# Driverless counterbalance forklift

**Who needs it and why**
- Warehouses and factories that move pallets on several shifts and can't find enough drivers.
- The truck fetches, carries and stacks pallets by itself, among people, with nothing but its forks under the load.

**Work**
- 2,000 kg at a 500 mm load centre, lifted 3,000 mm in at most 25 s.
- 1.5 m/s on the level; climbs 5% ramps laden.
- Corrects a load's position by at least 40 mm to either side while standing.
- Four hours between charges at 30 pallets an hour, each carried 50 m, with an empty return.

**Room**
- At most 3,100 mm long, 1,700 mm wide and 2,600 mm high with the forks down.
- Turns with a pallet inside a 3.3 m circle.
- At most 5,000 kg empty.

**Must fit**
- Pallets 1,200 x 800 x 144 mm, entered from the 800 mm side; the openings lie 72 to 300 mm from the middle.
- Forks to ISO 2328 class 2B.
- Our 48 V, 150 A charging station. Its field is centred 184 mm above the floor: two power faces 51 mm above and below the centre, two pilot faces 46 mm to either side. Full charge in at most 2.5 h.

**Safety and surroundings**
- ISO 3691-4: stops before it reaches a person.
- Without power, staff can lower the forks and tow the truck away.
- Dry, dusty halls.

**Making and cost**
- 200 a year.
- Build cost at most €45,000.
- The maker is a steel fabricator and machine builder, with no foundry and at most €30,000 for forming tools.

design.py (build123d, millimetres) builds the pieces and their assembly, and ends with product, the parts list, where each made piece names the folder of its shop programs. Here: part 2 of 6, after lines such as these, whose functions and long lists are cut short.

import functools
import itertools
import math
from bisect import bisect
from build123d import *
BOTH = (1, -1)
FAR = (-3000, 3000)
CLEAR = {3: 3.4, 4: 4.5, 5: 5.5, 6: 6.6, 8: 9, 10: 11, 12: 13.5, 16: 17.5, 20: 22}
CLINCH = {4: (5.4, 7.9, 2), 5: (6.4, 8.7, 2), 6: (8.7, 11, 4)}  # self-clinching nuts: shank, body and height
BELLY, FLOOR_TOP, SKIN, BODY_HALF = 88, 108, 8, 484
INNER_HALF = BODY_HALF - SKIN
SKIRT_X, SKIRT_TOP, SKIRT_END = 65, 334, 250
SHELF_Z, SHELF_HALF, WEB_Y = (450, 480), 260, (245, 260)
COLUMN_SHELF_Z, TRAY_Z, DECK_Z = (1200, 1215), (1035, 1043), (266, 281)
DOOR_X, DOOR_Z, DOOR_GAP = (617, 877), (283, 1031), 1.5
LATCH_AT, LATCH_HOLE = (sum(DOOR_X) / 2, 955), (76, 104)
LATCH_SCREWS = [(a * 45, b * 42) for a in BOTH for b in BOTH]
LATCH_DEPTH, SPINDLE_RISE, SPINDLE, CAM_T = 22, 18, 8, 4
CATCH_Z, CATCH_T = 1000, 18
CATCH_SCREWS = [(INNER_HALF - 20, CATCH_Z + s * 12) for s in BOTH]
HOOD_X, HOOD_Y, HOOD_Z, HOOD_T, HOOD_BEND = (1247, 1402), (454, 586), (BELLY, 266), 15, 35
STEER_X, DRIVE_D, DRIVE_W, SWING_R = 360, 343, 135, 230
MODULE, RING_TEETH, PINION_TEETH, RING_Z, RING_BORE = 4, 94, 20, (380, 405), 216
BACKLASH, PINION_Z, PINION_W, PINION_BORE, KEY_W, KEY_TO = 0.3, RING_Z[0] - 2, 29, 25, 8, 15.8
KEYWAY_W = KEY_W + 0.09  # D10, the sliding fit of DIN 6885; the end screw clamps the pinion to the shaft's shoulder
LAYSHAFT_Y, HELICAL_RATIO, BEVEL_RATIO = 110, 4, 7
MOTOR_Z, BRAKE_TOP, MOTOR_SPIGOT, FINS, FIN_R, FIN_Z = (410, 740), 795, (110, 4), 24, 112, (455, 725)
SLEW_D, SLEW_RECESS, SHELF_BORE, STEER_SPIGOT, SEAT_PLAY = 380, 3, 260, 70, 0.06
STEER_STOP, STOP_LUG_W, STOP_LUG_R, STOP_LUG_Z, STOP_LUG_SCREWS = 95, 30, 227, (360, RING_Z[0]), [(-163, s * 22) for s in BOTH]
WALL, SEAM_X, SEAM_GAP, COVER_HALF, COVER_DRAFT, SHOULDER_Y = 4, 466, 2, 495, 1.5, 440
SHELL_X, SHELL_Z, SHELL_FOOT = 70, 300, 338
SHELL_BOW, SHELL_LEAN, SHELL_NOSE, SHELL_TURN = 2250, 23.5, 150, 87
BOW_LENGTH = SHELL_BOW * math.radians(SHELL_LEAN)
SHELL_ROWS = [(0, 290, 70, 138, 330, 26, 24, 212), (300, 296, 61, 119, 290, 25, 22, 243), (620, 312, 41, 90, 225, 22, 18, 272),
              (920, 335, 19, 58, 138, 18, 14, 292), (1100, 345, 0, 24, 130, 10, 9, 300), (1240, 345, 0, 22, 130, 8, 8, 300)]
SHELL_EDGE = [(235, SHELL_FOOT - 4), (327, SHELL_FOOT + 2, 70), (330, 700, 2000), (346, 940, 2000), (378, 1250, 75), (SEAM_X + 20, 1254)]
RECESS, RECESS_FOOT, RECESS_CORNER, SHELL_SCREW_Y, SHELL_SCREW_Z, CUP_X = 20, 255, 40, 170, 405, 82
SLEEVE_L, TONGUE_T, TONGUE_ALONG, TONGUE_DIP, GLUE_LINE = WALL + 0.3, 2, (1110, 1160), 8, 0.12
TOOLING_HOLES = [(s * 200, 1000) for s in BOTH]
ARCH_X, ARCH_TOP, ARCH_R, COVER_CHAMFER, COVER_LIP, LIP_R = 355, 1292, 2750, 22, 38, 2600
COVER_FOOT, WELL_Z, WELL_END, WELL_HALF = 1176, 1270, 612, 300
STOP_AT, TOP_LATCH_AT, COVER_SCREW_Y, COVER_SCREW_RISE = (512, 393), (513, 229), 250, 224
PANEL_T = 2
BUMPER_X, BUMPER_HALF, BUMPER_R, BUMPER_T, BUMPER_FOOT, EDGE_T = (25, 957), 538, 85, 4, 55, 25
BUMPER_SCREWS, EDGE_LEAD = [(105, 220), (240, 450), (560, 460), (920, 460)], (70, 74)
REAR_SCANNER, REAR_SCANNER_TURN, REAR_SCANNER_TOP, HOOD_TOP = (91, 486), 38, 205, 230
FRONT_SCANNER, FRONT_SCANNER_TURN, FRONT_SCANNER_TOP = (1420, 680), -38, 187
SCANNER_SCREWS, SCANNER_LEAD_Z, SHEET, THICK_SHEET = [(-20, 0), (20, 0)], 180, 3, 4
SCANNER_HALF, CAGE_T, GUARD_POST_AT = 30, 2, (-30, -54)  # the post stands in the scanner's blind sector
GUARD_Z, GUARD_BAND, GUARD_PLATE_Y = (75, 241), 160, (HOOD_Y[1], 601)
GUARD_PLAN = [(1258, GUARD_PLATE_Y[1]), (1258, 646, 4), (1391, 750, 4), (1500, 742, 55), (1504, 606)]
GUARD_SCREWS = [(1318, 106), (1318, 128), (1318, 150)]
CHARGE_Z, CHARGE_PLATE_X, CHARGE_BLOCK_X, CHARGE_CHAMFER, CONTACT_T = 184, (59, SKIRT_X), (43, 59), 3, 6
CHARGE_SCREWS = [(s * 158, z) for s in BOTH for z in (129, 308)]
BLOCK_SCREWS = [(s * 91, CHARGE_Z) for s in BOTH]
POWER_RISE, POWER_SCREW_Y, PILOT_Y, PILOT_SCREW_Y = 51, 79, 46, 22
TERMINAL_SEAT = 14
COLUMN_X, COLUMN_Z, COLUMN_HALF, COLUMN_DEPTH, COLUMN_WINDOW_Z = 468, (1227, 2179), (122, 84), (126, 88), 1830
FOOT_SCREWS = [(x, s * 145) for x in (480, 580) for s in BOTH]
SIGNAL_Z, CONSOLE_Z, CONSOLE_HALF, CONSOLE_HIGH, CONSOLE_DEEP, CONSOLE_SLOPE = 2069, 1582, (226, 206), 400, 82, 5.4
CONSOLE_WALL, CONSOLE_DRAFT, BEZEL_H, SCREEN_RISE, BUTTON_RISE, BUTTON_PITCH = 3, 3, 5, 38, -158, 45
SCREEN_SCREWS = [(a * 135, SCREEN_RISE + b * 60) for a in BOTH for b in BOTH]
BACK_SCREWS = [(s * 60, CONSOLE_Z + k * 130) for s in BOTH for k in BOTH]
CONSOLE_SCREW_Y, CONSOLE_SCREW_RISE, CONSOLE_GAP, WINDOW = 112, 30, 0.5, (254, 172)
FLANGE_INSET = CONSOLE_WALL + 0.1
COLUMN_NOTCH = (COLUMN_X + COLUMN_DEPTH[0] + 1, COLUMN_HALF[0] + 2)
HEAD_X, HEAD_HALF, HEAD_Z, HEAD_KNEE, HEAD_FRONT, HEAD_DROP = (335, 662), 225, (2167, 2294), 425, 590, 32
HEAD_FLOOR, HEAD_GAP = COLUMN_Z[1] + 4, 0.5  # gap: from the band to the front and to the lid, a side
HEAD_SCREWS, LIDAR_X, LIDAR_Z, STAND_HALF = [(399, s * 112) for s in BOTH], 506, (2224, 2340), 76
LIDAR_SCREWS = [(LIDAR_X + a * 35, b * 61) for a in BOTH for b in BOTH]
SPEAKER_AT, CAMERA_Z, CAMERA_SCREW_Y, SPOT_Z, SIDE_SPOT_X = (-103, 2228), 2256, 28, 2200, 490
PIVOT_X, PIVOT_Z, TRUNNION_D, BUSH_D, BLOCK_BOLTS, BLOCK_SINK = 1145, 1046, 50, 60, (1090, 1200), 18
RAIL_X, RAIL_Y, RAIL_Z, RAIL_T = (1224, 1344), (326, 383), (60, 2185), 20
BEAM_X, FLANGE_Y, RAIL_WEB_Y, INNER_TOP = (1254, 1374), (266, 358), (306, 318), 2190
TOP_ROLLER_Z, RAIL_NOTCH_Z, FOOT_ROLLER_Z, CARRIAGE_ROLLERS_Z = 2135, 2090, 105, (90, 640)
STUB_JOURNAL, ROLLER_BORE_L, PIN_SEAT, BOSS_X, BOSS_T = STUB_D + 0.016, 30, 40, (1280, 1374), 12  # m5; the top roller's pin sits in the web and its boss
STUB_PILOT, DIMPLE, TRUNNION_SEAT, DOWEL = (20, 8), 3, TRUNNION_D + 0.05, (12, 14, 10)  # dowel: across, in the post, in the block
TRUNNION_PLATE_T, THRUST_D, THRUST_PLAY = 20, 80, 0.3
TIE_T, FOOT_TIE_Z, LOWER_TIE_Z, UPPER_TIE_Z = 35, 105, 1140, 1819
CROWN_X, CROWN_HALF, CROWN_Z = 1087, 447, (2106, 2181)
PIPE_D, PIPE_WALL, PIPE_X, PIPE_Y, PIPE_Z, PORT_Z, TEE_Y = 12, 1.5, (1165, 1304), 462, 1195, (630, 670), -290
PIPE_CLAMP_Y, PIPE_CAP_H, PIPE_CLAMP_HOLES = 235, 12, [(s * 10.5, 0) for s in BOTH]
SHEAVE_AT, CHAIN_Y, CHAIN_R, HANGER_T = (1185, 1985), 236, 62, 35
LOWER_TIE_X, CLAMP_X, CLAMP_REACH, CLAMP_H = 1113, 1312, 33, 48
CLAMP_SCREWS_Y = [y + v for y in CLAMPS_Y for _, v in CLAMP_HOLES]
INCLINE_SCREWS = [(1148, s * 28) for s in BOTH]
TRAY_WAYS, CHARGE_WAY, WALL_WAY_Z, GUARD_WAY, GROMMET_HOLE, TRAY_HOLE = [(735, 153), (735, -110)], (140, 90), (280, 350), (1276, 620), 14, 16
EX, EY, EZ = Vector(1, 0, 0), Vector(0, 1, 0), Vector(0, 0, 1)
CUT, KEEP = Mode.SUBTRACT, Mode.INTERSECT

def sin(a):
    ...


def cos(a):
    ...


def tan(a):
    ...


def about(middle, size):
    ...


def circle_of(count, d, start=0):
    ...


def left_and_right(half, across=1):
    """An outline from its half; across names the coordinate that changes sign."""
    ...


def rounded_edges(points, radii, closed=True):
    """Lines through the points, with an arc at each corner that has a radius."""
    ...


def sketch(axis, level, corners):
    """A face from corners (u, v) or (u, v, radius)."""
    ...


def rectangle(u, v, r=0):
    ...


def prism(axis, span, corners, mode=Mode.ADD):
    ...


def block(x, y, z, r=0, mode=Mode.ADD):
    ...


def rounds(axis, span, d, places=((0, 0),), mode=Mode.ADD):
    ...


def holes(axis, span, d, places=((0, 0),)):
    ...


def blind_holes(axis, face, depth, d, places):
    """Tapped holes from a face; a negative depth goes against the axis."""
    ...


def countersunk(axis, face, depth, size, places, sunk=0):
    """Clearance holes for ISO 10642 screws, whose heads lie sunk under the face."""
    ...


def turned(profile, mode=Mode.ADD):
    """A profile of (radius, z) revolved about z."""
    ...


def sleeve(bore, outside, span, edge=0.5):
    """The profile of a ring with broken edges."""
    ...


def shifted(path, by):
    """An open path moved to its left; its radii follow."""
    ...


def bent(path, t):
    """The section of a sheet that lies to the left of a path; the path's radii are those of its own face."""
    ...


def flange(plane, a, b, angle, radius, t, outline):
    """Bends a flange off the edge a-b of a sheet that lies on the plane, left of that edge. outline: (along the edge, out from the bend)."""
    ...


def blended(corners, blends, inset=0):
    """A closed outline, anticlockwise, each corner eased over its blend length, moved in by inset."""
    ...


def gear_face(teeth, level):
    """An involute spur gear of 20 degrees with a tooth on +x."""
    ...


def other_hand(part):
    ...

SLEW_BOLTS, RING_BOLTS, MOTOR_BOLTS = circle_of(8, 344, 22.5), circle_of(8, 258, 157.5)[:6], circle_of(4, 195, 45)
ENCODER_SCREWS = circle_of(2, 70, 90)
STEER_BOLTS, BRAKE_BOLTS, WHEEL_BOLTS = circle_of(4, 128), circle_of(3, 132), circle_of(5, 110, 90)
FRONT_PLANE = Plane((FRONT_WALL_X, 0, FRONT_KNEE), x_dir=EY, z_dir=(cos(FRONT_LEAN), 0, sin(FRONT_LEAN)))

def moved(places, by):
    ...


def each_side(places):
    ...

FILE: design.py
# ======================================================================== Drive and steering, about the steering axis

def make_gearbox_case():
    with BuildPart() as p:
        axle, top = DRIVE_D / 2, RING_Z[0]
        rounds("z", (349, top), 290)
        rounds("z", (349, top), 198, [(0, LAYSHAFT_Y)])
        rounds("z", (top, MOTOR_Z[0]), RING_BORE - 0.22)
        prism("y", (76, 172), [(-108, axle - 108, 107), (108, axle - 108, 107), (108, 230, 60), (70, 350), (-70, 350), (-108, 230, 60)])
        rounds("y", (62, 76), 110, [(0, axle)])
        holes("z", (355, 375), 180, [(0, LAYSHAFT_Y)])
        holes("z", (353, MOTOR_Z[0]), 52)
        blind_holes("z", MOTOR_Z[0], -MOTOR_SPIGOT[1] - 1, MOTOR_SPIGOT[0] + 0.03, [(0, 0)])  # H7, centres the motor
        holes("z", (270, 356), 30.1, [(0, LAYSHAFT_Y)])
        holes("z", (220, 270), 44, [(0, LAYSHAFT_Y)])
        holes("y", (126, 154), 196, [(0, axle)])
        holes("y", (60, 166), 55.1, [(0, axle)])
        blind_holes("z", top, -28, 12, RING_BOLTS)
        blind_holes("z", MOTOR_Z[0], -22, 8, MOTOR_BOLTS)
    return p.part


def make_input_pinion():
    with BuildPart() as p:
        turned(sleeve(22, 2 * LAYSHAFT_Y / (1 + HELICAL_RATIO) - 0.5, (357, 373)))
    return p.part


def make_layshaft():
    with BuildPart() as p:
        r = LAYSHAFT_Y * HELICAL_RATIO / (1 + HELICAL_RATIO) - 0.25
        turned([(0, 226), (13, 226), (18, 264), (18, 269.8), (15, 269.8), (15, 355.2), (r, 355.2), (r, 373), (0, 373)])
    return p.part


def make_output_hub():
    with BuildPart() as p:
        turned([(0, 20), (39.9, 20), (39.9, 40), (75, 40), (75, 61.8), (27.5, 61.8), (27.5, 129), (95, 129), (95, 153.8), (27.5, 153.8), (27.5, 165), (0, 165)])
        holes("z", (40, 62), 12, WHEEL_BOLTS)
    return p.part


def make_drive_wheel():
    with BuildPart() as p:
        w = DRIVE_W / 2
        turned([(40, 22), (112, 22), (118, -w), (DRIVE_D / 2, -w, 10), (DRIVE_D / 2, w, 10), (118, w), (112, 40), (40, 40)])
        holes("z", FAR, CLEAR[12], WHEEL_BOLTS)
    return p.part


def make_drive_stator():
    with BuildPart() as p:
        low, high = MOTOR_Z
        spigot, nose = MOTOR_SPIGOT[0] / 2, low - MOTOR_SPIGOT[1]
        turned([(15.05, nose), (spigot - 1, nose), (spigot, nose + 1), (spigot, low), (106, low), (106, low + 12), (90, low + 12), (90, high), (15.05, high), (15.05, high - 25), (82, high - 25),
                (82, high - 55), (59.5, high - 55), (59.5, low + 55), (82, low + 55), (82, low + 25), (15.05, low + 25)])
        fin = Solid.make_box(FIN_R - 88, 3, FIN_Z[1] - FIN_Z[0], Plane((88, -1.5, FIN_Z[0])))
        add([fin.rotate(Axis.Z, 360 * (k + 0.5) / FINS) for k in range(FINS)])
        block((-35, 35), (84, 118), (660, 730), 6)
        holes("z", (low, low + 12), CLEAR[8], MOTOR_BOLTS)
        blind_holes("z", high, -14, 6, BRAKE_BOLTS)
    return p.part


def make_drive_rotor():
    with BuildPart() as p:
        low, high = MOTOR_Z
        turned([(0, 357), (11, 357), (11, 373), (15, 373), (15, low + 25.2), (20, low + 25.2), (20, low + 55), (59, low + 55), (59, high - 55), (20, high - 55),
                (20, high - 25.2), (15, high - 25.2), (15, BRAKE_TOP - 2), (5, BRAKE_TOP - 2), (5, BRAKE_TOP + 25), (0, BRAKE_TOP + 25)])
    return p.part


def make_drive_brake():
    with BuildPart() as p:
        turned(sleeve(31, 150, (MOTOR_Z[1], BRAKE_TOP), 2))
        holes("z", FAR, CLEAR[6], BRAKE_BOLTS)
        blind_holes("z", BRAKE_TOP, -12, 4, ENCODER_SCREWS)
        blind_holes("z", BRAKE_TOP, -40, 6, circle_of(2, 110, 30))  # two release screws draw the armature back for towing
    return p.part


def make_drive_encoder():
    with BuildPart() as p:
        rounds("z", (BRAKE_TOP, BRAKE_TOP + 36), 58)
        block((-9, 9), (-42, 42), (BRAKE_TOP, BRAKE_TOP + 3), 6)
        holes("z", (BRAKE_TOP, BRAKE_TOP + 28), 10.4)
        holes("z", FAR, CLEAR[4], ENCODER_SCREWS)
    return p.part


def make_slewing_outer():
    with BuildPart() as p:
        r, top = SLEW_D / 2, SHELF_Z[0] + SLEW_RECESS
        turned([(150, 408), (r, 408), (r, top - 1), (r - 1, top), (150, top), (150, 435), (157, 428), (150, 421)])
        holes("z", FAR, 12, SLEW_BOLTS)
    return p.part


def make_slewing_inner():
    with BuildPart() as p:
        turned([(RING_BORE / 2, RING_Z[1]), (149.95, RING_Z[1]), (149.95, 421), (156.95, 428), (149.95, 435), (149.95, 447), (RING_BORE / 2, 447)])
        holes("z", FAR, CLEAR[12], RING_BOLTS)
        holes("z", (434, 447), 20, RING_BOLTS)
    return p.part


def make_steering_gear():
    with BuildPart() as p:
        extrude(gear_face(RING_TEETH, RING_Z[0]), RING_Z[1] - RING_Z[0], dir=EZ)
        holes("z", FAR, RING_BORE)
        holes("z", FAR, CLEAR[12], RING_BOLTS)
        holes("z", FAR, 10, STOP_LUG_SCREWS)
    return p.part


def make_stop_lug():
    """Under the steering gear; it points to the rear when the wheel is straight."""
    with BuildPart() as p:
        prism("z", STOP_LUG_Z, left_and_right([(-147, 38, 4), (-179, 38, 8), (-192, STOP_LUG_W / 2, 8), (-STOP_LUG_R, STOP_LUG_W / 2, 2)]))
        holes("z", FAR, CLEAR[10], STOP_LUG_SCREWS)
    return p.part


def make_steering_pinion():
    with BuildPart() as p:
        extrude(gear_face(PINION_TEETH, 0), PINION_W, dir=EZ)
        holes("z", FAR, PINION_BORE)
        block((0, KEY_TO), about(0, KEYWAY_W), FAR, mode=CUT)  # keyway, DIN 6885
    return p.part


def make_steering_case():
    with BuildPart() as p:
        z = SHELF_Z[1]
        turned([(15.05, z - 40), (STEER_SPIGOT / 2 - 1, z - 40), (STEER_SPIGOT / 2, z - 39), (STEER_SPIGOT / 2, z), (73, z), (73, z + 12), (52, z + 12), (52, z + 125), (55, z + 125), (55, z + 265), (30, z + 270), (30, z + 305), (0, z + 305),
                (0, z + 20.2), (30.2, z + 20.2), (30.2, z + 4.8), (15.05, z + 4.8)])
        holes("z", (z, z + 12), CLEAR[8], STEER_BOLTS)
    return p.part


def make_steering_output():
    with BuildPart() as p:
        z, low = SHELF_Z[1], PINION_Z
        r = PINION_BORE / 2 - 0.03
        turned([(0, low + 0.5), (r - 0.5, low + 0.5), (r, low + 1), (r, low + PINION_W), (15, low + PINION_W), (15, z + 5), (30, z + 5), (30, z + 20), (0, z + 20)])
        block((0, KEY_TO - 0.3), about(0, KEY_W - 0.04), (low + 2, low + 27))
        blind_holes("z", low + 0.5, 22, 10, [(0, 0)])
    return p.part


# ======================================================================== Covers

def crown(length):
    """The plane across the rear shell at a length along its crown: x to the left, y out of the skin."""
    bow, nose = BOW_LENGTH, SHELL_NOSE * math.radians(SHELL_TURN - SHELL_LEAN)
    lean = min(SHELL_LEAN, SHELL_LEAN * length / bow)
    angle, run = min(SHELL_TURN, lean + math.degrees(max(0, length - bow) / SHELL_NOSE)), max(0, length - bow - nose)
    x = SHELL_X + SHELL_BOW - (SHELL_BOW - SHELL_NOSE) * cos(lean) - SHELL_NOSE * cos(angle) + run * sin(angle)
    z = SHELL_Z + (SHELL_BOW - SHELL_NOSE) * sin(lean) + SHELL_NOSE * sin(angle) + run * cos(angle)
    return Plane((x, 0, z), x_dir=EY, z_dir=(sin(angle), 0, cos(angle)))


def shell_row(length):
    k = min(bisect([r[0] for r in SHELL_ROWS], length), len(SHELL_ROWS) - 1)
    a, b = SHELL_ROWS[k - 1], SHELL_ROWS[k]
    return [u + (v - u) * (length - a[0]) / (b[0] - a[0]) for u, v in zip(a[1:], b[1:])]


def shell_half_width(x):
    return COVER_HALF - (SEAM_X - x) * tan(COVER_DRAFT)


def recess_line(grow, height):
    """The edge of the recess's floor, grown outward and set at a height over the skin: down one side, along the sill and up the other."""
    turn = RECESS_FOOT + RECESS_CORNER
    side = [(shell_row(length)[-1] - RECESS + grow, length) for length in range(1240, turn + 15, -30)]
    middle, r = shell_row(turn)[-1] - RECESS - RECESS_CORNER, RECESS_CORNER + grow
    corner = [(middle + r * cos(a), turn - r * sin(a)) for a in range(6, 91, 14)]
    sill = [(middle * k / 10, turn - r) for k in range(9, 0, -2)]
    return [crown(length).from_local_coords((y, height)) for y, length in left_and_right(side + corner + sill, 0)]


@functools.cache
def shell_body(inset):
    """The solid under the rear shell's skin, or under its inner face."""
    sections = []
    for length in range(0, 1201, 40):
        flat, cheek, shoulder, reach, blend, edge, _ = shell_row(length)
        side = [(shell_half_width(crown(length).from_local_coords((0, -d)).X), -d) for d in (reach + 1.5 * inset, shoulder)]
        sections.append(crown(length) * blended(left_and_right(side + [(SHOULDER_Y, -cheek), (flat, 0)], 0), [0, edge, blend, 25, 25, blend, edge, 0], inset))
    points = recess_line(0, 0)
    steps = [0, *itertools.accumulate((b - a).length for a, b in zip(points, points[1:]))]
    slope = shifted([(-16, -RECESS - 1.6), (0.8, 0.8 - RECESS, 8), (RECESS - 0.8, -0.8, 12), (RECESS + 16, 1.6)], -inset)
    slope = Wire(rounded_edges([Vector(c[:2]) for c in slope], [c[2] for c in slope], closed=False))
    bank = Shell.make_loft([Wire(Edge.make_spline(recess_line(at.X, at.Y), parameters=steps)) for at in slope.positions([k / 16 for k in range(17)])]).face()
    slab = Solid.make_loft([crown(length) * Wire.make_polygon(rectangle((-340, 340), (-RECESS - inset, 1.3 - inset))) for length in range(160, 1221, 20)])
    with BuildPart() as p:
        add(Solid.make_loft(sections))
        add(max(slab.split(bank, Keep.ALL), key=lambda s: s.volume), mode=CUT)
        r = 11 + inset * tan(22.5)
        add([Solid.make_cone(r, r + 20, 20, Plane((CUP_X + inset, s * SHELL_SCREW_Y, SHELL_SCREW_Z), z_dir=-EX)) for s in BOTH], mode=CUT)
        for k, radius in ((-1, 12 - inset), (0, 8 + inset)):  # rims, then floors
            fillet([f.edges().filter_by(lambda e: e.is_closed).sort_by(SortBy.LENGTH)[k] for f in p.faces().filter_by(GeomType.CONE)], radius)
    return p.part


def make_rear_shell():
    with BuildPart() as p:
        add(shell_body(0))
        prism("y", FAR, SHELL_EDGE + [(800, SHELL_EDGE[-1][1]), (800, SHELL_EDGE[0][1])], CUT)
        block((0, SEAM_X), FAR, (SHELL_FOOT, 1400), mode=KEEP)
        add(shell_body(WALL), mode=CUT)
        holes("x", (0, 100), CLEAR[8], [(s * SHELL_SCREW_Y, SHELL_SCREW_Z) for s in BOTH])
        holes("x", FAR, CLEAR[8], TOOLING_HOLES)  # under the rear panel
    return p.part


def make_rear_panel():
    """Lies on a bond line in the shell's recess; a short flat parts its two bows."""
    with BuildPart() as p:
        depth, start, end = RECESS - GLUE_LINE, RECESS_FOOT, 1128
        flats = [crown(length).shift_origin(crown(length).origin - crown(length).y_dir * depth) for length in (start + 50, BOW_LENGTH - 4, end + 20)]
        corners = [a.origin + a.z_dir * ((b.origin - a.origin).dot(b.y_dir) / a.z_dir.dot(b.y_dir)) for a, b in zip(flats, flats[1:])]
        path = [flats[0].origin - flats[0].z_dir * 80, *corners, flats[2].origin]
        prism("y", (-300, 300), bent([(v.X, v.Z, r) for v, r in zip(path, (0, SHELL_BOW - depth, SHELL_NOSE - depth, 0))], PANEL_T))
        sides = [(shell_row(length)[-1] - RECESS - 7, crown(length).from_local_coords((0, -depth)).Z) for length in (start, 620, 920, end)]
        prism("x", FAR, left_and_right([(sides[0][0], crown(start + 8).from_local_coords((0, -depth)).Z, 34), sides[1], sides[2], (sides[3][0] - 4, 1400)], 0), KEEP)
        block((crown(end).origin.X - 20, 800), FAR, FAR, mode=CUT)
    return p.part


def arch(x, depth=0):
    return ARCH_TOP - ARCH_R + math.sqrt((ARCH_R - depth) ** 2 - (x - ARCH_X) ** 2)


def stop_plane(side):
    x, y = STOP_AT
    return Plane((x, side * y, arch(x)), x_dir=EY, z_dir=(x - ARCH_X, 0, arch(x) - ARCH_TOP + ARCH_R))

@functools.cache
def cover_body(inset):
    """The solid under the top cover's skin, or under its inner face. Below the side lips it flares out into a flange, which is trimmed off."""
    with BuildPart() as p:
        half = [(COVER_HALF - 2 + 150 * tan(2), -COVER_CHAMFER - 150), (COVER_HALF - 2, -COVER_CHAMFER, 14), (SHOULDER_Y, 0, 30)]
        revolve(sketch("x", ARCH_X, [(y, ARCH_TOP + d, r) for y, d, r in shifted(left_and_right(half, 0), inset)]), Axis((ARCH_X, 0, ARCH_TOP - ARCH_R), EY), 18)
        front = [FRONT_PLANE.from_local_coords((0, v, WALL - inset)) for v in (150, 350)]
        prism("y", FAR, [(300, 1140), *[(v.X, v.Z) for v in front], (300, 1320)], KEEP)
        nose = max(p.faces().filter_by(FRONT_PLANE), key=lambda f: f.center().X)
        fillet([e for e in nose.edges() if e.center().Z > COVER_FOOT - 10], 11 - inset)
        flare = left_and_right([(COVER_HALF + 35, ARCH_TOP - 160), (COVER_HALF + 20, ARCH_TOP - COVER_LIP - inset)], 0)
        revolve(sketch("x", ARCH_X, flare), Axis((ARCH_X, 0, ARCH_TOP - LIP_R), EY), 16)
        ledge = p.faces().filter_by(GeomType.CYLINDER).filter_by(lambda f: f.bounding_box().max.Y > COVER_HALF + 15).sort_by(Axis.Z)[-1]
        fillet([e for e in ledge.edges() for at in [e @ 0.5] if abs(at.Y) < COVER_HALF and at.X < 1040], 6 + inset)
        prism("y", FAR, [(SEAM_X - 14, 1100), (SEAM_X - 4, 1320), (300, 1320), (300, 1100)], CUT)
        slant = inset / cos(45)
        wells = [sketch("z", WELL_Z - inset + h, rectangle((400, WELL_END - RECESS + g), about(0, 2 * (WELL_HALF - RECESS + g)), 12 + g)) for h, g in ((0, slant - inset), (30, 30 + slant - inset))]
        loft(wells, ruled=True, mode=CUT)
        floor = p.faces().filter_by(Plane.XY).filter_by_position(Axis.Z, WELL_Z - inset - 0.1, WELL_Z - inset + 0.1)[0]
        top = p.faces().filter_by(GeomType.CYLINDER).filter_by(lambda f: f.area > 1e5).sort_by(Axis.Z)[-1]
        for face, r in ((top, 12 - inset), (floor, 8 + inset)):
            fillet([e for e in face.edges() for at in [e @ 0.5] if SEAM_X < at.X < WELL_END + 10 and abs(at.Y) < WELL_HALF + 10], r)
    return p.part


def make_top_cover():
    with BuildPart() as p:
        add(cover_body(0))
        add(cover_body(WALL), mode=CUT)
        block((SEAM_X + SEAM_GAP, 1100), about(0, 2 * COVER_HALF - 2), (COVER_FOOT, 1400), mode=KEEP)
        block((400, COLUMN_NOTCH[0]), about(0, 2 * COLUMN_NOTCH[1]), FAR, 6, CUT)
        add([Solid.make_cylinder(22.5 / 2, 20, stop_plane(s).offset(-10)) for s in BOTH], mode=CUT)
        holes("z", FAR, CLEAR[8], each_side([TOP_LATCH_AT]))
        add([FRONT_PLANE * Solid.make_cylinder(CLEAR[8] / 2, 12, Plane((s * COVER_SCREW_Y, COVER_SCREW_RISE, -2))) for s in BOTH], mode=CUT)
    return p.part


def make_shell_tongue():
    """Bonded under the floor of the shell's recess; it hooks over a latch boss, and the top cover keeps it there."""
    with BuildPart() as p:
        root, knee = (crown(length).from_local_coords((0, -RECESS - WALL - GLUE_LINE / 4)) for length in TONGUE_ALONG)
        eye, tip = (Vector(x, 0, knee.Z - (x - knee.X) * tan(TONGUE_DIP)) for x in (TOP_LATCH_AT[0], TOP_LATCH_AT[0] + 22))
        prism("y", (-20, 20), bent([(tip.X, tip.Z), (knee.X, knee.Z, 2 * TONGUE_T), (root.X, root.Z)], TONGUE_T))
        add(Solid.make_cylinder(11, 10, Plane(eye, z_dir=(sin(TONGUE_DIP), 0, cos(TONGUE_DIP))).offset(-5)), mode=CUT)
    return p.part


def make_latch_boss():
    with BuildPart() as p:
        top = WELL_Z - WALL - 0.1
        rounds("z", (COLUMN_SHELF_Z[1], top), 20)
        blind_holes("z", top, -22, 8, [(0, 0)])
    return p.part


def make_sleeve(length, bore=6.2, outside=8.9):
    """Keeps a screw from crushing plastic; z = 0 is its end toward the screw's head."""
    with BuildPart() as p:
        turned(rectangle((bore / 2, outside / 2), (-length, 0)))
    return p.part


def make_grommet(hole, t):
    with BuildPart() as p:
        turned(left_and_right([(hole / 2, t / 2), (hole / 2 + 1.5, t / 2), (hole / 2 + 1.5, t / 2 + 2, 1), (hole / 2 - 3.5, t / 2 + 2)]))
    return p.part


def make_top_latch():
    """A flush screw latch with a folding handle."""
    with BuildPart() as p:
        block(about(0, 44), about(0, 80), (0, 4), 4)
        block(about(0, 32), (-32, 14), (1.5, 4), 3, CUT)
        rounds("z", (-20, 0), 8)
    return p.part


def make_door():
    """About the latch; its outer face is y = 0."""
    with BuildPart() as p:
        x, z = LATCH_AT
        prism("y", (-SKIN, 0), rectangle((DOOR_X[0] + DOOR_GAP - x, DOOR_X[1] - DOOR_GAP - x), (DOOR_Z[0] - z, DOOR_Z[1] - DOOR_GAP - z), 7))
        prism("y", FAR, rectangle(about(0, LATCH_HOLE[0]), about(0, LATCH_HOLE[1]), 8), CUT)
        holes("y", FAR, 4, LATCH_SCREWS)
    return p.part


def make_door_hook():
    with BuildPart() as p:
        block((-60, 60), (-6, 0), (-14, 26))
    return p.part


def make_door_catch():
    """A magnet that keeps the unlatched door upright until it is pulled off; its face is y = 0."""
    with BuildPart() as p:
        prism("x", (-CATCH_T, 0), rectangle((-30, 0), about(0, 40), 3))
        holes("x", FAR, CLEAR[4], moved(CATCH_SCREWS, (-INNER_HALF, -CATCH_Z)))
    return p.part


def make_door_latch():
    with BuildPart() as p:
        prism("y", (0, 2), rectangle(about(0, 104), about(0, 130), 14))
        prism("y", (-LATCH_DEPTH, 0), rectangle(about(0, 74), about(0, 102), 8))
        prism("y", (0.2 - LATCH_DEPTH - CAM_T, -LATCH_DEPTH), rectangle(about(0, SPINDLE), about(SPINDLE_RISE, SPINDLE), 0.6))
        prism("y", (-18, 2), rectangle(about(0, 68), about(0, 96), 6), CUT)
        prism("y", (-18, 1), rectangle(about(0, 60), (-14, 44), 4))
        rounds("y", (0, 6), 22, [(0, SPINDLE_RISE)])
        block((-1, 1), (3, 6), (12, 24), mode=CUT)
        holes("y", FAR, CLEAR[4], LATCH_SCREWS)
        blind_holes("y", -LATCH_DEPTH - CAM_T, 14, 6, [(0, SPINDLE_RISE)])
    return p.part


def make_latch_cam():
    """Cranked, so that its tongue bears behind the side panel."""
    with BuildPart() as p:
        prism("x", (-15, 15), bent([(-LATCH_DEPTH, 4), (-LATCH_DEPTH, 53, CAM_T), (-SKIN, 77, 2 * CAM_T), (-SKIN, 100)], CAM_T))
        prism("y", FAR, rectangle(about(0, SPINDLE + 0.2), about(SPINDLE_RISE, SPINDLE + 0.2), 0.4), CUT)
    return p.part


def make_stop_button():
    with BuildPart() as p:
        turned([(0, -42), (9.5, -42), (9.5, -16), (11, -16), (11, 0), (15, 0), (15, 9), (17, 9), (17, 22), (22, 24), (22, 29, 2), (0, 31)])
    return p.part


def make_panel_nut():
    with BuildPart() as p:
        prism("z", (0, 6), circle_of(6, 31))
        holes("z", FAR, 22)
    return p.part


# ======================================================================== Bumper, scanners and charging plate

def bumper_path(end):
    return left_and_right([(end, BUMPER_HALF), (BUMPER_X[0], BUMPER_HALF, BUMPER_R)])


def make_bumper_plate():
    with BuildPart() as p:
        inner = left_and_right([(BUMPER_X[1], -435), (225, -435, 20), (125, -300, 20)])
        prism("z", (BELLY - BUMPER_T, BELLY), bumper_path(BUMPER_X[1]) + inner)
        holes("z", FAR, CLEAR[8], each_side(BUMPER_SCREWS))
        holes("z", FAR, 54, each_side([REAR_SCANNER]))  # dirt falls through under the scanners
    return p.part


def make_bumper_band():
    with BuildPart() as p:
        prism("z", (BUMPER_FOOT, BELLY - BUMPER_T), bent(bumper_path(BUMPER_X[1]), BUMPER_T))
        holes("y", FAR, 6, [(x, 70) for x in range(320, 950, 208)])
        holes("x", FAR, 8, [EDGE_LEAD])
    return p.part


def make_safety_edge():
    with BuildPart() as p:
        prism("z", (68, 95), bent(bumper_path(286)[::-1], EDGE_T))
        chamfer([e for e in p.faces().sort_by(Axis.Z)[-1].edges() if e.length > 2 * EDGE_T], 4)
    return p.part


def make_scanner_body():
    """Hangs upside down; its base is z = 0."""
    with BuildPart() as p:
        block(about(0, 2 * SCANNER_HALF), about(0, 2 * SCANNER_HALF), (-60, 0), 5)
        block((-18, 18), (28, 31.5), (-52, -34), 1)
        blind_holes("z", 0, -12, 5, SCANNER_SCREWS)
    return p.part


def make_scanner_window():
    with BuildPart() as p:
        turned([(0, -60), (23, -60), (20, -96), (22, -96), (22, -100), (0, -100)])
    return p.part


def make_scanner_cage():
    """Shields the scanner's body, above its scan plane; the scanner's own screws hold it. The notch leaves the display free."""
    with BuildPart() as p:
        half, edge, t = SCANNER_HALF, SCANNER_HALF - 2, CAGE_T
        block((-half, half), (-half, half), (0, t))
        flange(Plane.XY, (edge, half), (-edge, half), -90, t, t, [(0, 42, 2), (2 * edge, 42, 2)])
        for s in BOTH:
            flange(Plane.XY, (s * half, -s * edge), (s * half, s * edge), -90, t, t, [(0, 58, 4), (2 * edge, 58, 4)])
        prism("y", (half, 50), rectangle(about(0, 46), (-17, -9), 2), CUT)
        prism("y", (half, 50), left_and_right([(20, -50), (16, -23, 3)], 0), CUT)
        prism("x", FAR, rectangle(about(0, 42), (-50, -26), 3), CUT)
        holes("z", FAR, CLEAR[5], SCANNER_SCREWS)
    return p.part


def scanner_spacer(length):
    with BuildPart() as p:
        rounds("z", (0, length), 12)
        holes("z", FAR, 6)
    return p.part


def make_short_spacer():
    return scanner_spacer(HOOD_TOP - THICK_SHEET - CAGE_T - REAR_SCANNER_TOP)


def make_long_spacer():
    return scanner_spacer(GUARD_Z[1] - SHEET - CAGE_T - FRONT_SCANNER_TOP)


def make_scanner_bracket():
    with BuildPart() as p:
        prism("z", (BELLY, HOOD_TOP - THICK_SHEET), bent([(-47, 30), (-47, -45, 2 * SHEET), (47, -45, 2 * SHEET), (47, 30)], SHEET))
        prism("x", FAR, rectangle((-22, 60), (40, 146), 6), CUT)
        prism("x", FAR, rectangle((-24, 22), (156, 206), 4), CUT)
        holes("y", (-60, -30), GROMMET_HOLE, [(0, SCANNER_LEAD_Z)])
    return p.part


def make_left_hood():
    """About the scanner, which looks along +y."""
    with BuildPart() as p:
        t = THICK_SHEET
        level = Plane.XY.offset(HOOD_TOP - t)
        prism("z", (HOOD_TOP - t, HOOD_TOP), [(-50, 32), (-50, -85), (4, -57), (50, -60), (50, 32)])
        flange(level, (-50, 32), (-50, -85), -25, t, t, [(76, 24, 120), (158, 103, 6), (168, 96)])
        flange(level, (50, -60), (50, 32), -11, t, t, [(-3, 36), (-76, 134, 4), (-60, 148, 8), (18, 50, 150)])
        holes("z", FAR, CLEAR[5], SCANNER_SCREWS)
    return p.part


def make_right_hood():
    return other_hand(make_left_hood())


def make_guard_plate():
    with BuildPart() as p:
        prism("y", about(0, HOOD_T), [(1255, 72), (1355, 72), (1355, 148, 27), (1398, 148), (1398, 252, 10), (1255, 252, 40)])
        holes("y", FAR, CLEAR[10], GUARD_SCREWS)
    return p.part


def make_left_guard_wall():
    with BuildPart() as p:
        path = [(c[0], c[1], *[r + SHEET for r in c[2:]]) for c in GUARD_PLAN][::-1]
        prism("z", (GUARD_Z[0] + SHEET, GUARD_Z[1] - SHEET), bent(path, SHEET))
        (a, b), (c, d) = GUARD_PLAN[1][:2], GUARD_PLAN[2][:2]
        slope = Plane((a, b, 0), x_dir=Vector(c - a, d - b).normalized(), z_dir=EZ)
        add(slope * Solid.make_box(400, 600, GUARD_BAND, Plane((45, -400, 0))), mode=CUT)
        add(slope * Solid.make_cylinder(2.5, 20, Plane((36, -10, 217), z_dir=EY)), mode=CUT)
    return p.part


def make_right_guard_wall():
    return other_hand(make_left_guard_wall())


def guard_outline():
    return [(c[0], c[1], *[r + SHEET for r in c[2:]]) for c in GUARD_PLAN[:-1]] + [(GUARD_PLAN[-1][0], GUARD_PLATE_Y[1])]


def make_guard_top():
    with BuildPart() as p:
        prism("z", about(0, SHEET), guard_outline())
        holes("z", FAR, CLEAR[5], [(FRONT_SCANNER[0] + u * cos(FRONT_SCANNER_TURN), FRONT_SCANNER[1] + u * sin(FRONT_SCANNER_TURN)) for u, _ in SCANNER_SCREWS])
        holes("z", FAR, GROMMET_HOLE, [GUARD_WAY])
    return p.part


def make_guard_sole():
    with BuildPart() as p:
        prism("z", about(0, SHEET), guard_outline())
        holes("z", FAR, 32, [(1340, 636)])
    return p.part


def make_guard_post():
    """Ties the guard's sole to its top."""
    with BuildPart() as p:
        block(about(0, 25), about(0, 8), (GUARD_Z[0] + SHEET, GUARD_Z[1] - SHEET))
    return p.part


CONTACT_SCREWS = [(s * POWER_SCREW_Y, CHARGE_Z + k * POWER_RISE) for s in BOTH for k in BOTH] + [(s * (PILOT_Y + PILOT_SCREW_Y), CHARGE_Z) for s in BOTH]
TERMINALS, PILOT_TERMINALS = [(0, CHARGE_Z + k * POWER_RISE) for k in BOTH], [(s * (PILOT_Y - PILOT_SCREW_Y), CHARGE_Z) for s in BOTH]


def make_charge_plate():
    with BuildPart() as p:
        prism("x", CHARGE_PLATE_X, rectangle(about(0, 362), (96, SKIRT_TOP), 3))
        prism("x", FAR, rectangle((-70, 70), about(CHARGE_Z, 134), 10), CUT)
        countersunk("x", CHARGE_PLATE_X[0], 10, 8, CHARGE_SCREWS)
        holes("x", FAR, 6, BLOCK_SCREWS)
    return p.part


def make_charge_block():
    """Each live screw passes through a brass sleeve, so that its nut presses on metal only."""
    with BuildPart() as p:
        prism("x", CHARGE_BLOCK_X, rectangle(about(0, 204), about(CHARGE_Z, 158), 5))
        chamfer(p.faces().sort_by(Axis.X)[0].edges(), CHARGE_CHAMFER)
        holes("x", FAR, 6, CONTACT_SCREWS)
        holes("x", FAR, TERMINAL_SEAT, TERMINALS)
        holes("x", FAR, CLEAR[8], BLOCK_SCREWS + PILOT_TERMINALS)
    return p.part


def make_power_contact():
    with BuildPart() as p:
        prism("x", (-CONTACT_T, 0), rectangle(about(0, 190), about(0, 46), 4))
        countersunk("x", -CONTACT_T, 10, 6, [(s * POWER_SCREW_Y, 0) for s in BOTH])
        countersunk("x", -CONTACT_T, 10, 8, [(0, 0)])
    return p.part


def make_pilot_contact():
    with BuildPart() as p:
        prism("x", (-CONTACT_T, 0), rectangle(about(0, 70), about(0, 26), 4))
        countersunk("x", -CONTACT_T, 10, 6, [(s * PILOT_SCREW_Y, 0) for s in BOTH])
    return p.part


# ======================================================================== Column, console and head

COLUMN_H = COLUMN_Z[1] - COLUMN_Z[0]
COLUMN_LEAN = math.degrees(math.atan((COLUMN_DEPTH[0] - COLUMN_DEPTH[1]) / COLUMN_H))
COLUMN_FRONT = Pos(COLUMN_X + COLUMN_DEPTH[0] - SHEET, 0, COLUMN_Z[0]) * Rot(0, -COLUMN_LEAN, 0) * Pos(SHEET, 0, 0)
CONSOLE_PLACE = Location(Plane((COLUMN_X, 0, CONSOLE_Z), x_dir=-EY, z_dir=-EX))
CONSOLE_FACE = Plane((0, 0, CONSOLE_DEEP), x_dir=EX, z_dir=(0, sin(CONSOLE_SLOPE), cos(CONSOLE_SLOPE)))
BUTTONS = [((k - 3.5) * BUTTON_PITCH, BUTTON_RISE) for k in range(8)]
SIGNAL_SCREWS = [(s * 31, SIGNAL_Z) for s in BOTH]
SPEAKER_SCREWS = [(372, SPEAKER_AT[0] + s * 30) for s in BOTH]


def make_column():
    """The rear face with both sides folded from it."""
    with BuildPart() as p:
        rear = Plane((COLUMN_X, 0, COLUMN_Z[0]), x_dir=EY, z_dir=EX)
        low, high = (h - 2 * SHEET for h in COLUMN_HALF)
        length, rake = math.hypot(COLUMN_H, low - high), 0.25
        deep, shallow = (d - 3 * SHEET for d in COLUMN_DEPTH)
        along = Vector(high - low, COLUMN_H).normalized()
        a, b = Vector(low, 0) + along * rake, Vector(low, 0) + along * (length - rake)
        add(rear * Solid.extrude(sketch("z", 0, left_and_right([(low - 6, 0), (a.X, a.Y), (b.X, b.Y), (high - 6, COLUMN_H)], 0)), EZ * SHEET))
        flange(rear, (a.X, a.Y), (b.X, b.Y), 90, SHEET, SHEET, [(0, deep), (length - 2 * rake, shallow)])
        flange(rear, (-b.X, b.Y), (-a.X, a.Y), 90, SHEET, SHEET, [(0, shallow), (length - 2 * rake, deep)])
        prism("y", FAR, rectangle((492, 538), about(COLUMN_WINDOW_Z, 74), 2), CUT)
        holes("y", FAR, 4.5, [(x, z) for x in (494, 536) for z in about(COLUMN_WINDOW_Z, 88)])
        holes("x", FAR, CLINCH[4][0], SIGNAL_SCREWS)
        holes("x", FAR, CLINCH[6][0], BACK_SCREWS)
        holes("x", FAR, 16, [(0, SIGNAL_Z)])
        holes("x", FAR, 60, [(0, CONSOLE_Z)])
    return p.part


def make_column_front():
    with BuildPart() as p:
        low, high = COLUMN_HALF
        prism("x", (-SHEET, 0), left_and_right([(low, 0.2), (high, COLUMN_H)], 0))
        prism("x", FAR, rectangle((-70, 70), (-20, 36), 8), CUT)  # cable way under the cover
    return p.part


def make_column_foot():
    with BuildPart() as p:
        block((450, 604), (-165, 165), (COLUMN_SHELF_Z[1], COLUMN_Z[0]), 10)
        block((490, 570), (-70, 70), FAR, 15, CUT)
        holes("z", FAR, CLEAR[10], FOOT_SCREWS)
    return p.part


def console_outline(inset):
    low, high = CONSOLE_HALF
    half = [(0, -CONSOLE_HIGH / 2), (low, -CONSOLE_HIGH / 2, 32), (high, CONSOLE_HIGH / 2, 32), (0, CONSOLE_HIGH / 2)]
    return left_and_right(shifted(half, inset)[1:-1], 0)


@functools.cache
def console_body(inset):
    """The solid under the console's skin; z points out of the column."""
    with BuildPart() as p:
        loft([sketch("z", z, console_outline(inset + z * tan(CONSOLE_DRAFT))) for z in (-10 * bool(inset), 120)], ruled=True)
        split(bisect_by=CONSOLE_FACE.offset(-inset), keep=Keep.BOTTOM)
        fillet(p.faces().sort_by(Axis.Z)[-1].edges(), 7 - inset)
        g = inset * tan(22.5)
        steps = [CONSOLE_FACE * sketch("z", h - inset, rectangle(about(0, 2 * (180 - g - h)), (-112 + g + h, 180 - g - h), 22 - g - h)) for h in (-1, BEZEL_H)]
        loft(steps, ruled=True)
        for h, r in ((BEZEL_H, 9 - inset), (0, 6 + inset)):
            fillet([e for e in p.edges() for at in [CONSOLE_FACE.to_local_coords(e @ 0.5)] if abs(at.Z + inset - h) < 0.01 and abs(at.X) < 181 and -113 < at.Y < 181], r)
    return p.part


def console_screws():
    """In the console's own axes: where each screw bears, and the way its head points."""
    reach = CONSOLE_HIGH / 2 - CONSOLE_SCREW_RISE * tan(CONSOLE_DRAFT)
    return [(Vector(a * CONSOLE_SCREW_Y, b * reach, CONSOLE_SCREW_RISE), Vector(0, b * cos(CONSOLE_DRAFT), sin(CONSOLE_DRAFT))) for b in BOTH for a in BOTH]


def make_console():
    with BuildPart() as p:
        add(console_body(0))
        add(console_body(CONSOLE_WALL), mode=CUT)
        block(FAR, FAR, (-10, CONSOLE_GAP), mode=CUT)
        block(about(0, WINDOW[0]), about(SCREEN_RISE, WINDOW[1]), FAR, 6, CUT)
        for d, places in ((22.5, BUTTONS), (CLEAR[4], SCREEN_SCREWS)):
            add([CONSOLE_FACE * Solid.make_cylinder(d / 2, 30, Plane((u, v, -15))) for u, v in places], mode=CUT)
        add([Solid.make_cylinder(CLEAR[4] / 2, 10, Plane(at + way * 2, z_dir=-way)) for at, way in console_screws()], mode=CUT)
        holes("x", FAR, CLEAR[4], [(v, 36) for v in (-77, -157)])
    return p.part


def make_console_back():
    with BuildPart() as p:
        reach = CONSOLE_HIGH / 2 - FLANGE_INSET
        tip = reach - 42 * tan(CONSOLE_DRAFT)
        prism("x", (-170, 170), bent([(-tip, 42), (-reach, 0, 2 * SHEET), (reach, 0, 2 * SHEET), (tip, 42)], SHEET))
        for s in BOTH:
            prism("z", (0, SHEET), [(s * 170, -188), (s * 217, -170), (s * 200, 170), (s * 170, 188)])
        holes("z", FAR, CLEAR[6], [(y, z - CONSOLE_Z) for y, z in BACK_SCREWS])
        holes("z", FAR, 60)
        add([Solid.make_cylinder(CLINCH[4][0] / 2, 10, Plane(at, z_dir=-way)) for at, way in console_screws()], mode=CUT)
    return p.part


def make_screen_frame():
    """About the middle of the screen, on the console's raised bezel."""
    with BuildPart() as p:
        block(about(0, 288), about(0, 206), (0, 9), 14)
        fillet(p.faces().sort_by(Axis.Z)[-1].edges(), 3)
        block(about(0, 246), about(0, 156), (-40, 0), 6)
        block(about(0, 244), about(0, 162), (7, 9), mode=CUT)
        blind_holes("z", 0, 7, 4, moved(SCREEN_SCREWS, (0, -SCREEN_RISE)))
    return p.part


def make_screen_glass():
    with BuildPart() as p:
        block(about(0, 244), about(0, 162), (7, 8.5))
    return p.part


def make_button(kind="push"):
    """A device for a 22.5 panel hole, IEC 60947-5-1."""
    with BuildPart() as p:
        high = {"push": 20, "selector": 10, "key": 16, "blank": 2}[kind]
        turned([(0, -30), (9.5, -30), (9.5, -14), (11, -14), (11, 0), (13, 0), (13, high), (0, high)] if kind == "blank" else
               [(0, -36), (9.5, -36), (9.5, -14), (11, -14), (11, 0), (17, 0), (17, 8), (16, 8), (16, high, 1.5), (0, high)])
        if kind == "selector":
            block((-3.5, 3.5), (-15, 15), (high, high + 14), 2)
        if kind == "key":
            prism("x", (-2, 2), [(-5, high), (5, high), (5, high + 10), (12, high + 14, 3), (12, high + 36, 6), (-12, high + 36, 6), (-12, high + 14, 3), (-5, high + 10)])
    return p.part


def make_signal_lamp():
    with BuildPart() as p:
        turned([(0, 0), (38, 0), (38, 5), (26, 5), (26, 48), (0, 48)])
        for z in (20, 30, 40):
            turned(rectangle((25, 27), about(z, 2)), CUT)
        holes("z", FAR, CLEAR[4], [(y, 0) for y, _ in SIGNAL_SCREWS])
    return p.part


def make_signal_lens():
    with BuildPart() as p:
        turned([(0, 48), (27, 48), (27, 88, 7), (0, 88)])
    return p.part


def head_plan(inset):
    return shifted(left_and_right([(HEAD_X[1], HEAD_HALF), (HEAD_X[0], HEAD_HALF, 52)]), inset)


def make_head_band():
    with BuildPart() as p:
        prism("z", (2140, HEAD_Z[1]), bent(head_plan(0), SHEET))
        low, high = HEAD_Z
        prism("y", FAR, [(300, low), (470, low, 300), (HEAD_X[1], 2143, 22), (HEAD_X[1], 2246, 22), (HEAD_FRONT, high - HEAD_DROP), (HEAD_KNEE, high), (300, high)], KEEP)
        y, z = SPEAKER_AT
        for r, count, start in ((47, 3, 0), (29, 3, 60)):
            for k in range(count):
                arc = [Vector(HEAD_X[0] - 1, y + r * cos(start + 120 * k + a), z + r * sin(start + 120 * k + a)) for a in (-46, 0, 46)]
                extrude(Face(Wire([Edge.make_three_point_arc(*arc)]).offset_2d(4)), 6, dir=EX, mode=CUT)
        holes("x", (0, 360), 14, [SPEAKER_AT, (0, CAMERA_Z)])
        holes("x", (0, 360), 40, [(122, 2242)])
        holes("x", (0, 360), CLEAR[5], [(s * CAMERA_SCREW_Y, CAMERA_Z) for s in BOTH] + [(s * 15, SPOT_Z) for s in BOTH])
        holes("y", FAR, CLEAR[5], [(SIDE_SPOT_X + s * 15, SPOT_Z) for s in BOTH])
        holes("x", (0, 360), 8, [(0, SPOT_Z)])
        holes("y", FAR, 8, [(SIDE_SPOT_X, SPOT_Z)])
        holes("y", FAR, 30, [(500, 2232)])
        holes("y", FAR, 9, [(545, 2246), (578, 2212)])
    return p.part


def make_head_floor():
    with BuildPart() as p:
        half = HEAD_HALF - SHEET
        prism("z", (COLUMN_Z[1], HEAD_FLOOR), left_and_right([(HEAD_FRONT - SHEET, half), (HEAD_X[0] + SHEET, half, 52 - SHEET)]))
        block((480, 540), (-30, 30), FAR, 10, CUT)
        holes("z", FAR, CLEAR[5], SPEAKER_SCREWS)
    return p.part


def make_head_front():
    with BuildPart() as p:
        prism("x", (HEAD_FRONT - SHEET, HEAD_FRONT), rectangle(about(0, 2 * (HEAD_HALF - SHEET - HEAD_GAP)), (COLUMN_Z[1], HEAD_Z[1] - HEAD_DROP - SHEET - HEAD_GAP)))
        prism("x", FAR, rectangle((-78, 78), (LIDAR_Z[0] + 20, 2400), 6), CUT)
    return p.part


def make_head_lid():
    with BuildPart() as p:
        half, top = HEAD_HALF - SHEET - HEAD_GAP, HEAD_Z[1]
        prism("y", (-half, half), bent([(HEAD_FRONT, top - HEAD_DROP), (HEAD_KNEE, top, 2 * SHEET), (HEAD_X[0], top)], SHEET))
        prism("z", FAR, left_and_right([(HEAD_X[1], half), (HEAD_X[0] + SHEET + HEAD_GAP, half, 52 - SHEET)]), KEEP)
        block((HEAD_KNEE - 10, 700), (-78, 78), (LIDAR_Z[0], 2400), mode=CUT)
        holes("z", FAR, CLEAR[5], HEAD_SCREWS)
    return p.part


def make_lidar_stand():
    with BuildPart() as p:
        prism("x", about(LIDAR_X, 100), bent(left_and_right([(STAND_HALF, HEAD_FLOOR), (STAND_HALF, LIDAR_Z[0], 2 * SHEET)], 0), SHEET))
        holes("z", FAR, CLINCH[5][0], LIDAR_SCREWS)
        holes("z", FAR, 30, [(LIDAR_X, 0)])
        holes("y", FAR, GROMMET_HOLE, [(SIDE_SPOT_X, SPOT_Z)])
    return p.part


def make_lidar_body():
    with BuildPart() as p:
        block(about(LIDAR_X, 104), about(0, 106), (LIDAR_Z[0], 2296), 5)
        prism("x", (LIDAR_X - 53, LIDAR_X - 50), rectangle((-42, 42), (2250, 2290), 4))
        blind_holes("x", LIDAR_X - 53, 1, 4, [(34, 2282), (34, 2266)])
        blind_holes("x", LIDAR_X - 53, 1, 10, [(-30, 2268)])
        block(about(LIDAR_X, 90), about(0, 136), (LIDAR_Z[0], LIDAR_Z[0] + 6), 5)
        holes("z", FAR, CLEAR[5], LIDAR_SCREWS)
    return p.part


def make_lidar_head():
    with BuildPart() as p:
        block((-52, 52), (-53, 53), (2296, 2304), 5)
        turned([(0, 2304), (38, 2304), (47, 2330), (52, 2330), (52, 2337, 3), (36, 2338), (36, LIDAR_Z[1]), (0, LIDAR_Z[1])])
    return p.part


def make_camera():
    """With its yoke; it looks along +z from the wall that it is screwed to."""
    with BuildPart() as p:
        block((-44, 44), (-16, 16), (0, 8))
        for s in BOTH:
            block(about(s * 41, 6), (-16, 16), (8, 62))
        prism("x", (-38, 38), [(-24, 30, 4), (22, 30, 4), (22, 96), (-18, 96), (-24, 70)])
        block((-40, 40), (22, 25), (40, 103))
        rounds("x", (-47, 47), 9, [(k * 10, 56) for k in (-1, 0, 1)])
        blind_holes("z", 0, 8, 5, [(s * CAMERA_SCREW_Y, 0) for s in BOTH])
    return p.part


def make_camera_glass():
    with BuildPart() as p:
        block((-36, 36), (-16, 20), (96, 98), 2)
    return p.part


SPOT_AIM = Plane((0, -8, 40), x_dir=EX, z_dir=(0, -sin(40), cos(40)))


def make_spot_lamp():
    with BuildPart() as p:
        block((-26, 26), (-12, 12), (0, 10), 3)
        block((-9, 9), (-10, 10), (10, 30))
        for s in BOTH:  # the yoke's ears and their pivot screws
            prism("x", about(s * 24.5, 3), [(-9, 10), (9, 10), (9, 30, 6), (-9, 30, 6)])
            rounds("x", (s * 9, s * 30), 9, [(0, 20)])
        loft([SPOT_AIM * sketch("z", z, rectangle(about(0, w), about(0, h), 9)) for z, w, h in ((-18, 56, 38), (-6, 74, 52), (42, 78, 54))], ruled=True)
        blind_holes("z", 0, 9, 5, [(s * 15, 0) for s in BOTH])
    return p.part


def make_spot_lens():
    with BuildPart() as p:
        extrude(SPOT_AIM * sketch("z", 42, rectangle(about(0, 70), about(0, 44), 14)), 3, dir=SPOT_AIM.z_dir)
    return p.part


def make_speaker():
    with BuildPart() as p:
        y, z = SPEAKER_AT
        rounds("x", (HEAD_X[0] + 8, 386), 84, [(y, z)])
        block((358, 386), about(y, 80), (HEAD_FLOOR, HEAD_FLOOR + 30))
        blind_holes("z", HEAD_FLOOR, 12, 5, SPEAKER_SCREWS)
    return p.part


# ======================================================================== Outer mast

def make_left_outer_rail():
    with BuildPart() as p:
        (a, b), (tip, back) = RAIL_X, RAIL_Y
        prism("z", RAIL_Z, [(a, back), (a, tip), (a + RAIL_T, tip), (a + RAIL_T, back - RAIL_T), (b - RAIL_T, back - RAIL_T), (b - RAIL_T, tip), (b, tip), (b, back)])
        prism("x", (b - RAIL_T - 1, b), rectangle((tip - 20, back - RAIL_T), (RAIL_NOTCH_Z, RAIL_Z[1] + 20), 5), CUT)
        holes("y", FAR, PIN_SEAT, [(sum(BEAM_X) / 2, TOP_ROLLER_Z)])
        holes("z", (TOP_ROLLER_Z, RAIL_Z[1]), 8, [(sum(BEAM_X) / 2, back - RAIL_T / 2)])  # for the pin's set screw, on the unloaded side of the seat
    return p.part


def make_right_outer_rail():
    return other_hand(make_left_outer_rail())

def make_pin_boss():
    """Doubles the web and reaches round its front edge, toward which the top roller is pushed."""
    with BuildPart() as p:
        (a, b), web = BOSS_X, RAIL_Y[1]
        prism("z", about(0, 2 * (RAIL_Z[1] - TOP_ROLLER_Z)), [(a, web), (RAIL_X[1], web), (RAIL_X[1], web - RAIL_T), (b, web - RAIL_T), (b, web + BOSS_T), (a, web + BOSS_T)])
        holes("y", FAR, PIN_SEAT, [(sum(BEAM_X) / 2, 0)])
    return p.part


def make_foot_tie():
    with BuildPart() as p:
        prism("z", (FOOT_TIE_Z, FOOT_TIE_Z + TIE_T), left_and_right([(1125, RAIL_Y[1], 40), (RAIL_X[0], RAIL_Y[1]), (RAIL_X[0], RAIL_Y[0]), (1185, RAIL_Y[0], 10)]))
    return p.part


def make_lower_tie():
    with BuildPart() as p:
        prism("z", (LOWER_TIE_Z, LOWER_TIE_Z + TIE_T), left_and_right([(LOWER_TIE_X, 396, 18), (RAIL_X[0], 396), (RAIL_X[0], RAIL_Y[0]), (1182, RAIL_Y[0], 10)]))
        blind_holes("z", LOWER_TIE_Z, 14, 5, INCLINE_SCREWS)
        blind_holes("z", LOWER_TIE_Z + TIE_T, -13, 6, each_side(moved(PIPE_CLAMP_HOLES, (PIPE_X[0], PIPE_CLAMP_Y))))
        blind_holes("x", LOWER_TIE_X, 14, 6, [(y, LOWER_TIE_Z + TIE_T / 2) for y in CLAMP_SCREWS_Y])
    return p.part


def make_upper_tie():
    with BuildPart() as p:
        prism("z", (UPPER_TIE_Z, UPPER_TIE_Z + TIE_T), left_and_right([(1089, 274, 100), (1106, 388, 55), (RAIL_X[0], 388), (RAIL_X[0], RAIL_Y[0]), (1160, RAIL_Y[0], 35)]))
        holes("z", FAR, CLEAR[16], each_side([(SHEAVE_AT[0] - CHAIN_R, CHAIN_Y)]))
    return p.part


def make_left_gusset():
    with BuildPart() as p:
        low, high = UPPER_TIE_Z + TIE_T, CROWN_Z[0] - TIE_T - 8
        prism("z", (low, high), bent([(RAIL_X[0], 380), (1112, 380, 39), (1112, 262)], 15))
        prism("x", FAR, [(200, low), (266, low), (266, low + 50), (306, high), (200, high)], CUT)
        holes("x", FAR, 24, [(290, low + 34)])
    return p.part


def make_right_gusset():
    return other_hand(make_left_gusset())


def make_trunnion_plate():
    with BuildPart() as p:
        prism("y", about(0, TRUNNION_PLATE_T), [(1120, LOWER_TIE_Z), (1095, 1090, 30), (1095, 990, 40), (1200, 900, 30), (1244, 900), (1244, LOWER_TIE_Z)])
        holes("y", FAR, TRUNNION_SEAT, [(PIVOT_X, PIVOT_Z)])
    return p.part


def make_trunnion():
    """Goes through its plate from inside, once both plates are bored in line; a fillet of 8 runs round its head."""
    with BuildPart() as p:
        r = TRUNNION_D / 2
        turned([(0, -10), (36, -10), (37, -9), (37, 0), (r, 0), (r, 66), (r - 2, 68), (0, 68)])
    return p.part


def make_dowel():
    with BuildPart() as p:
        r, down, up = DOWEL[0] / 2 + 0.006, *DOWEL[1:]  # m6
        turned([(0, -down), (r - 0.6, -down), (r, 2 - down), (r, up - 2), (r - 0.6, up), (0, up)])
    return p.part
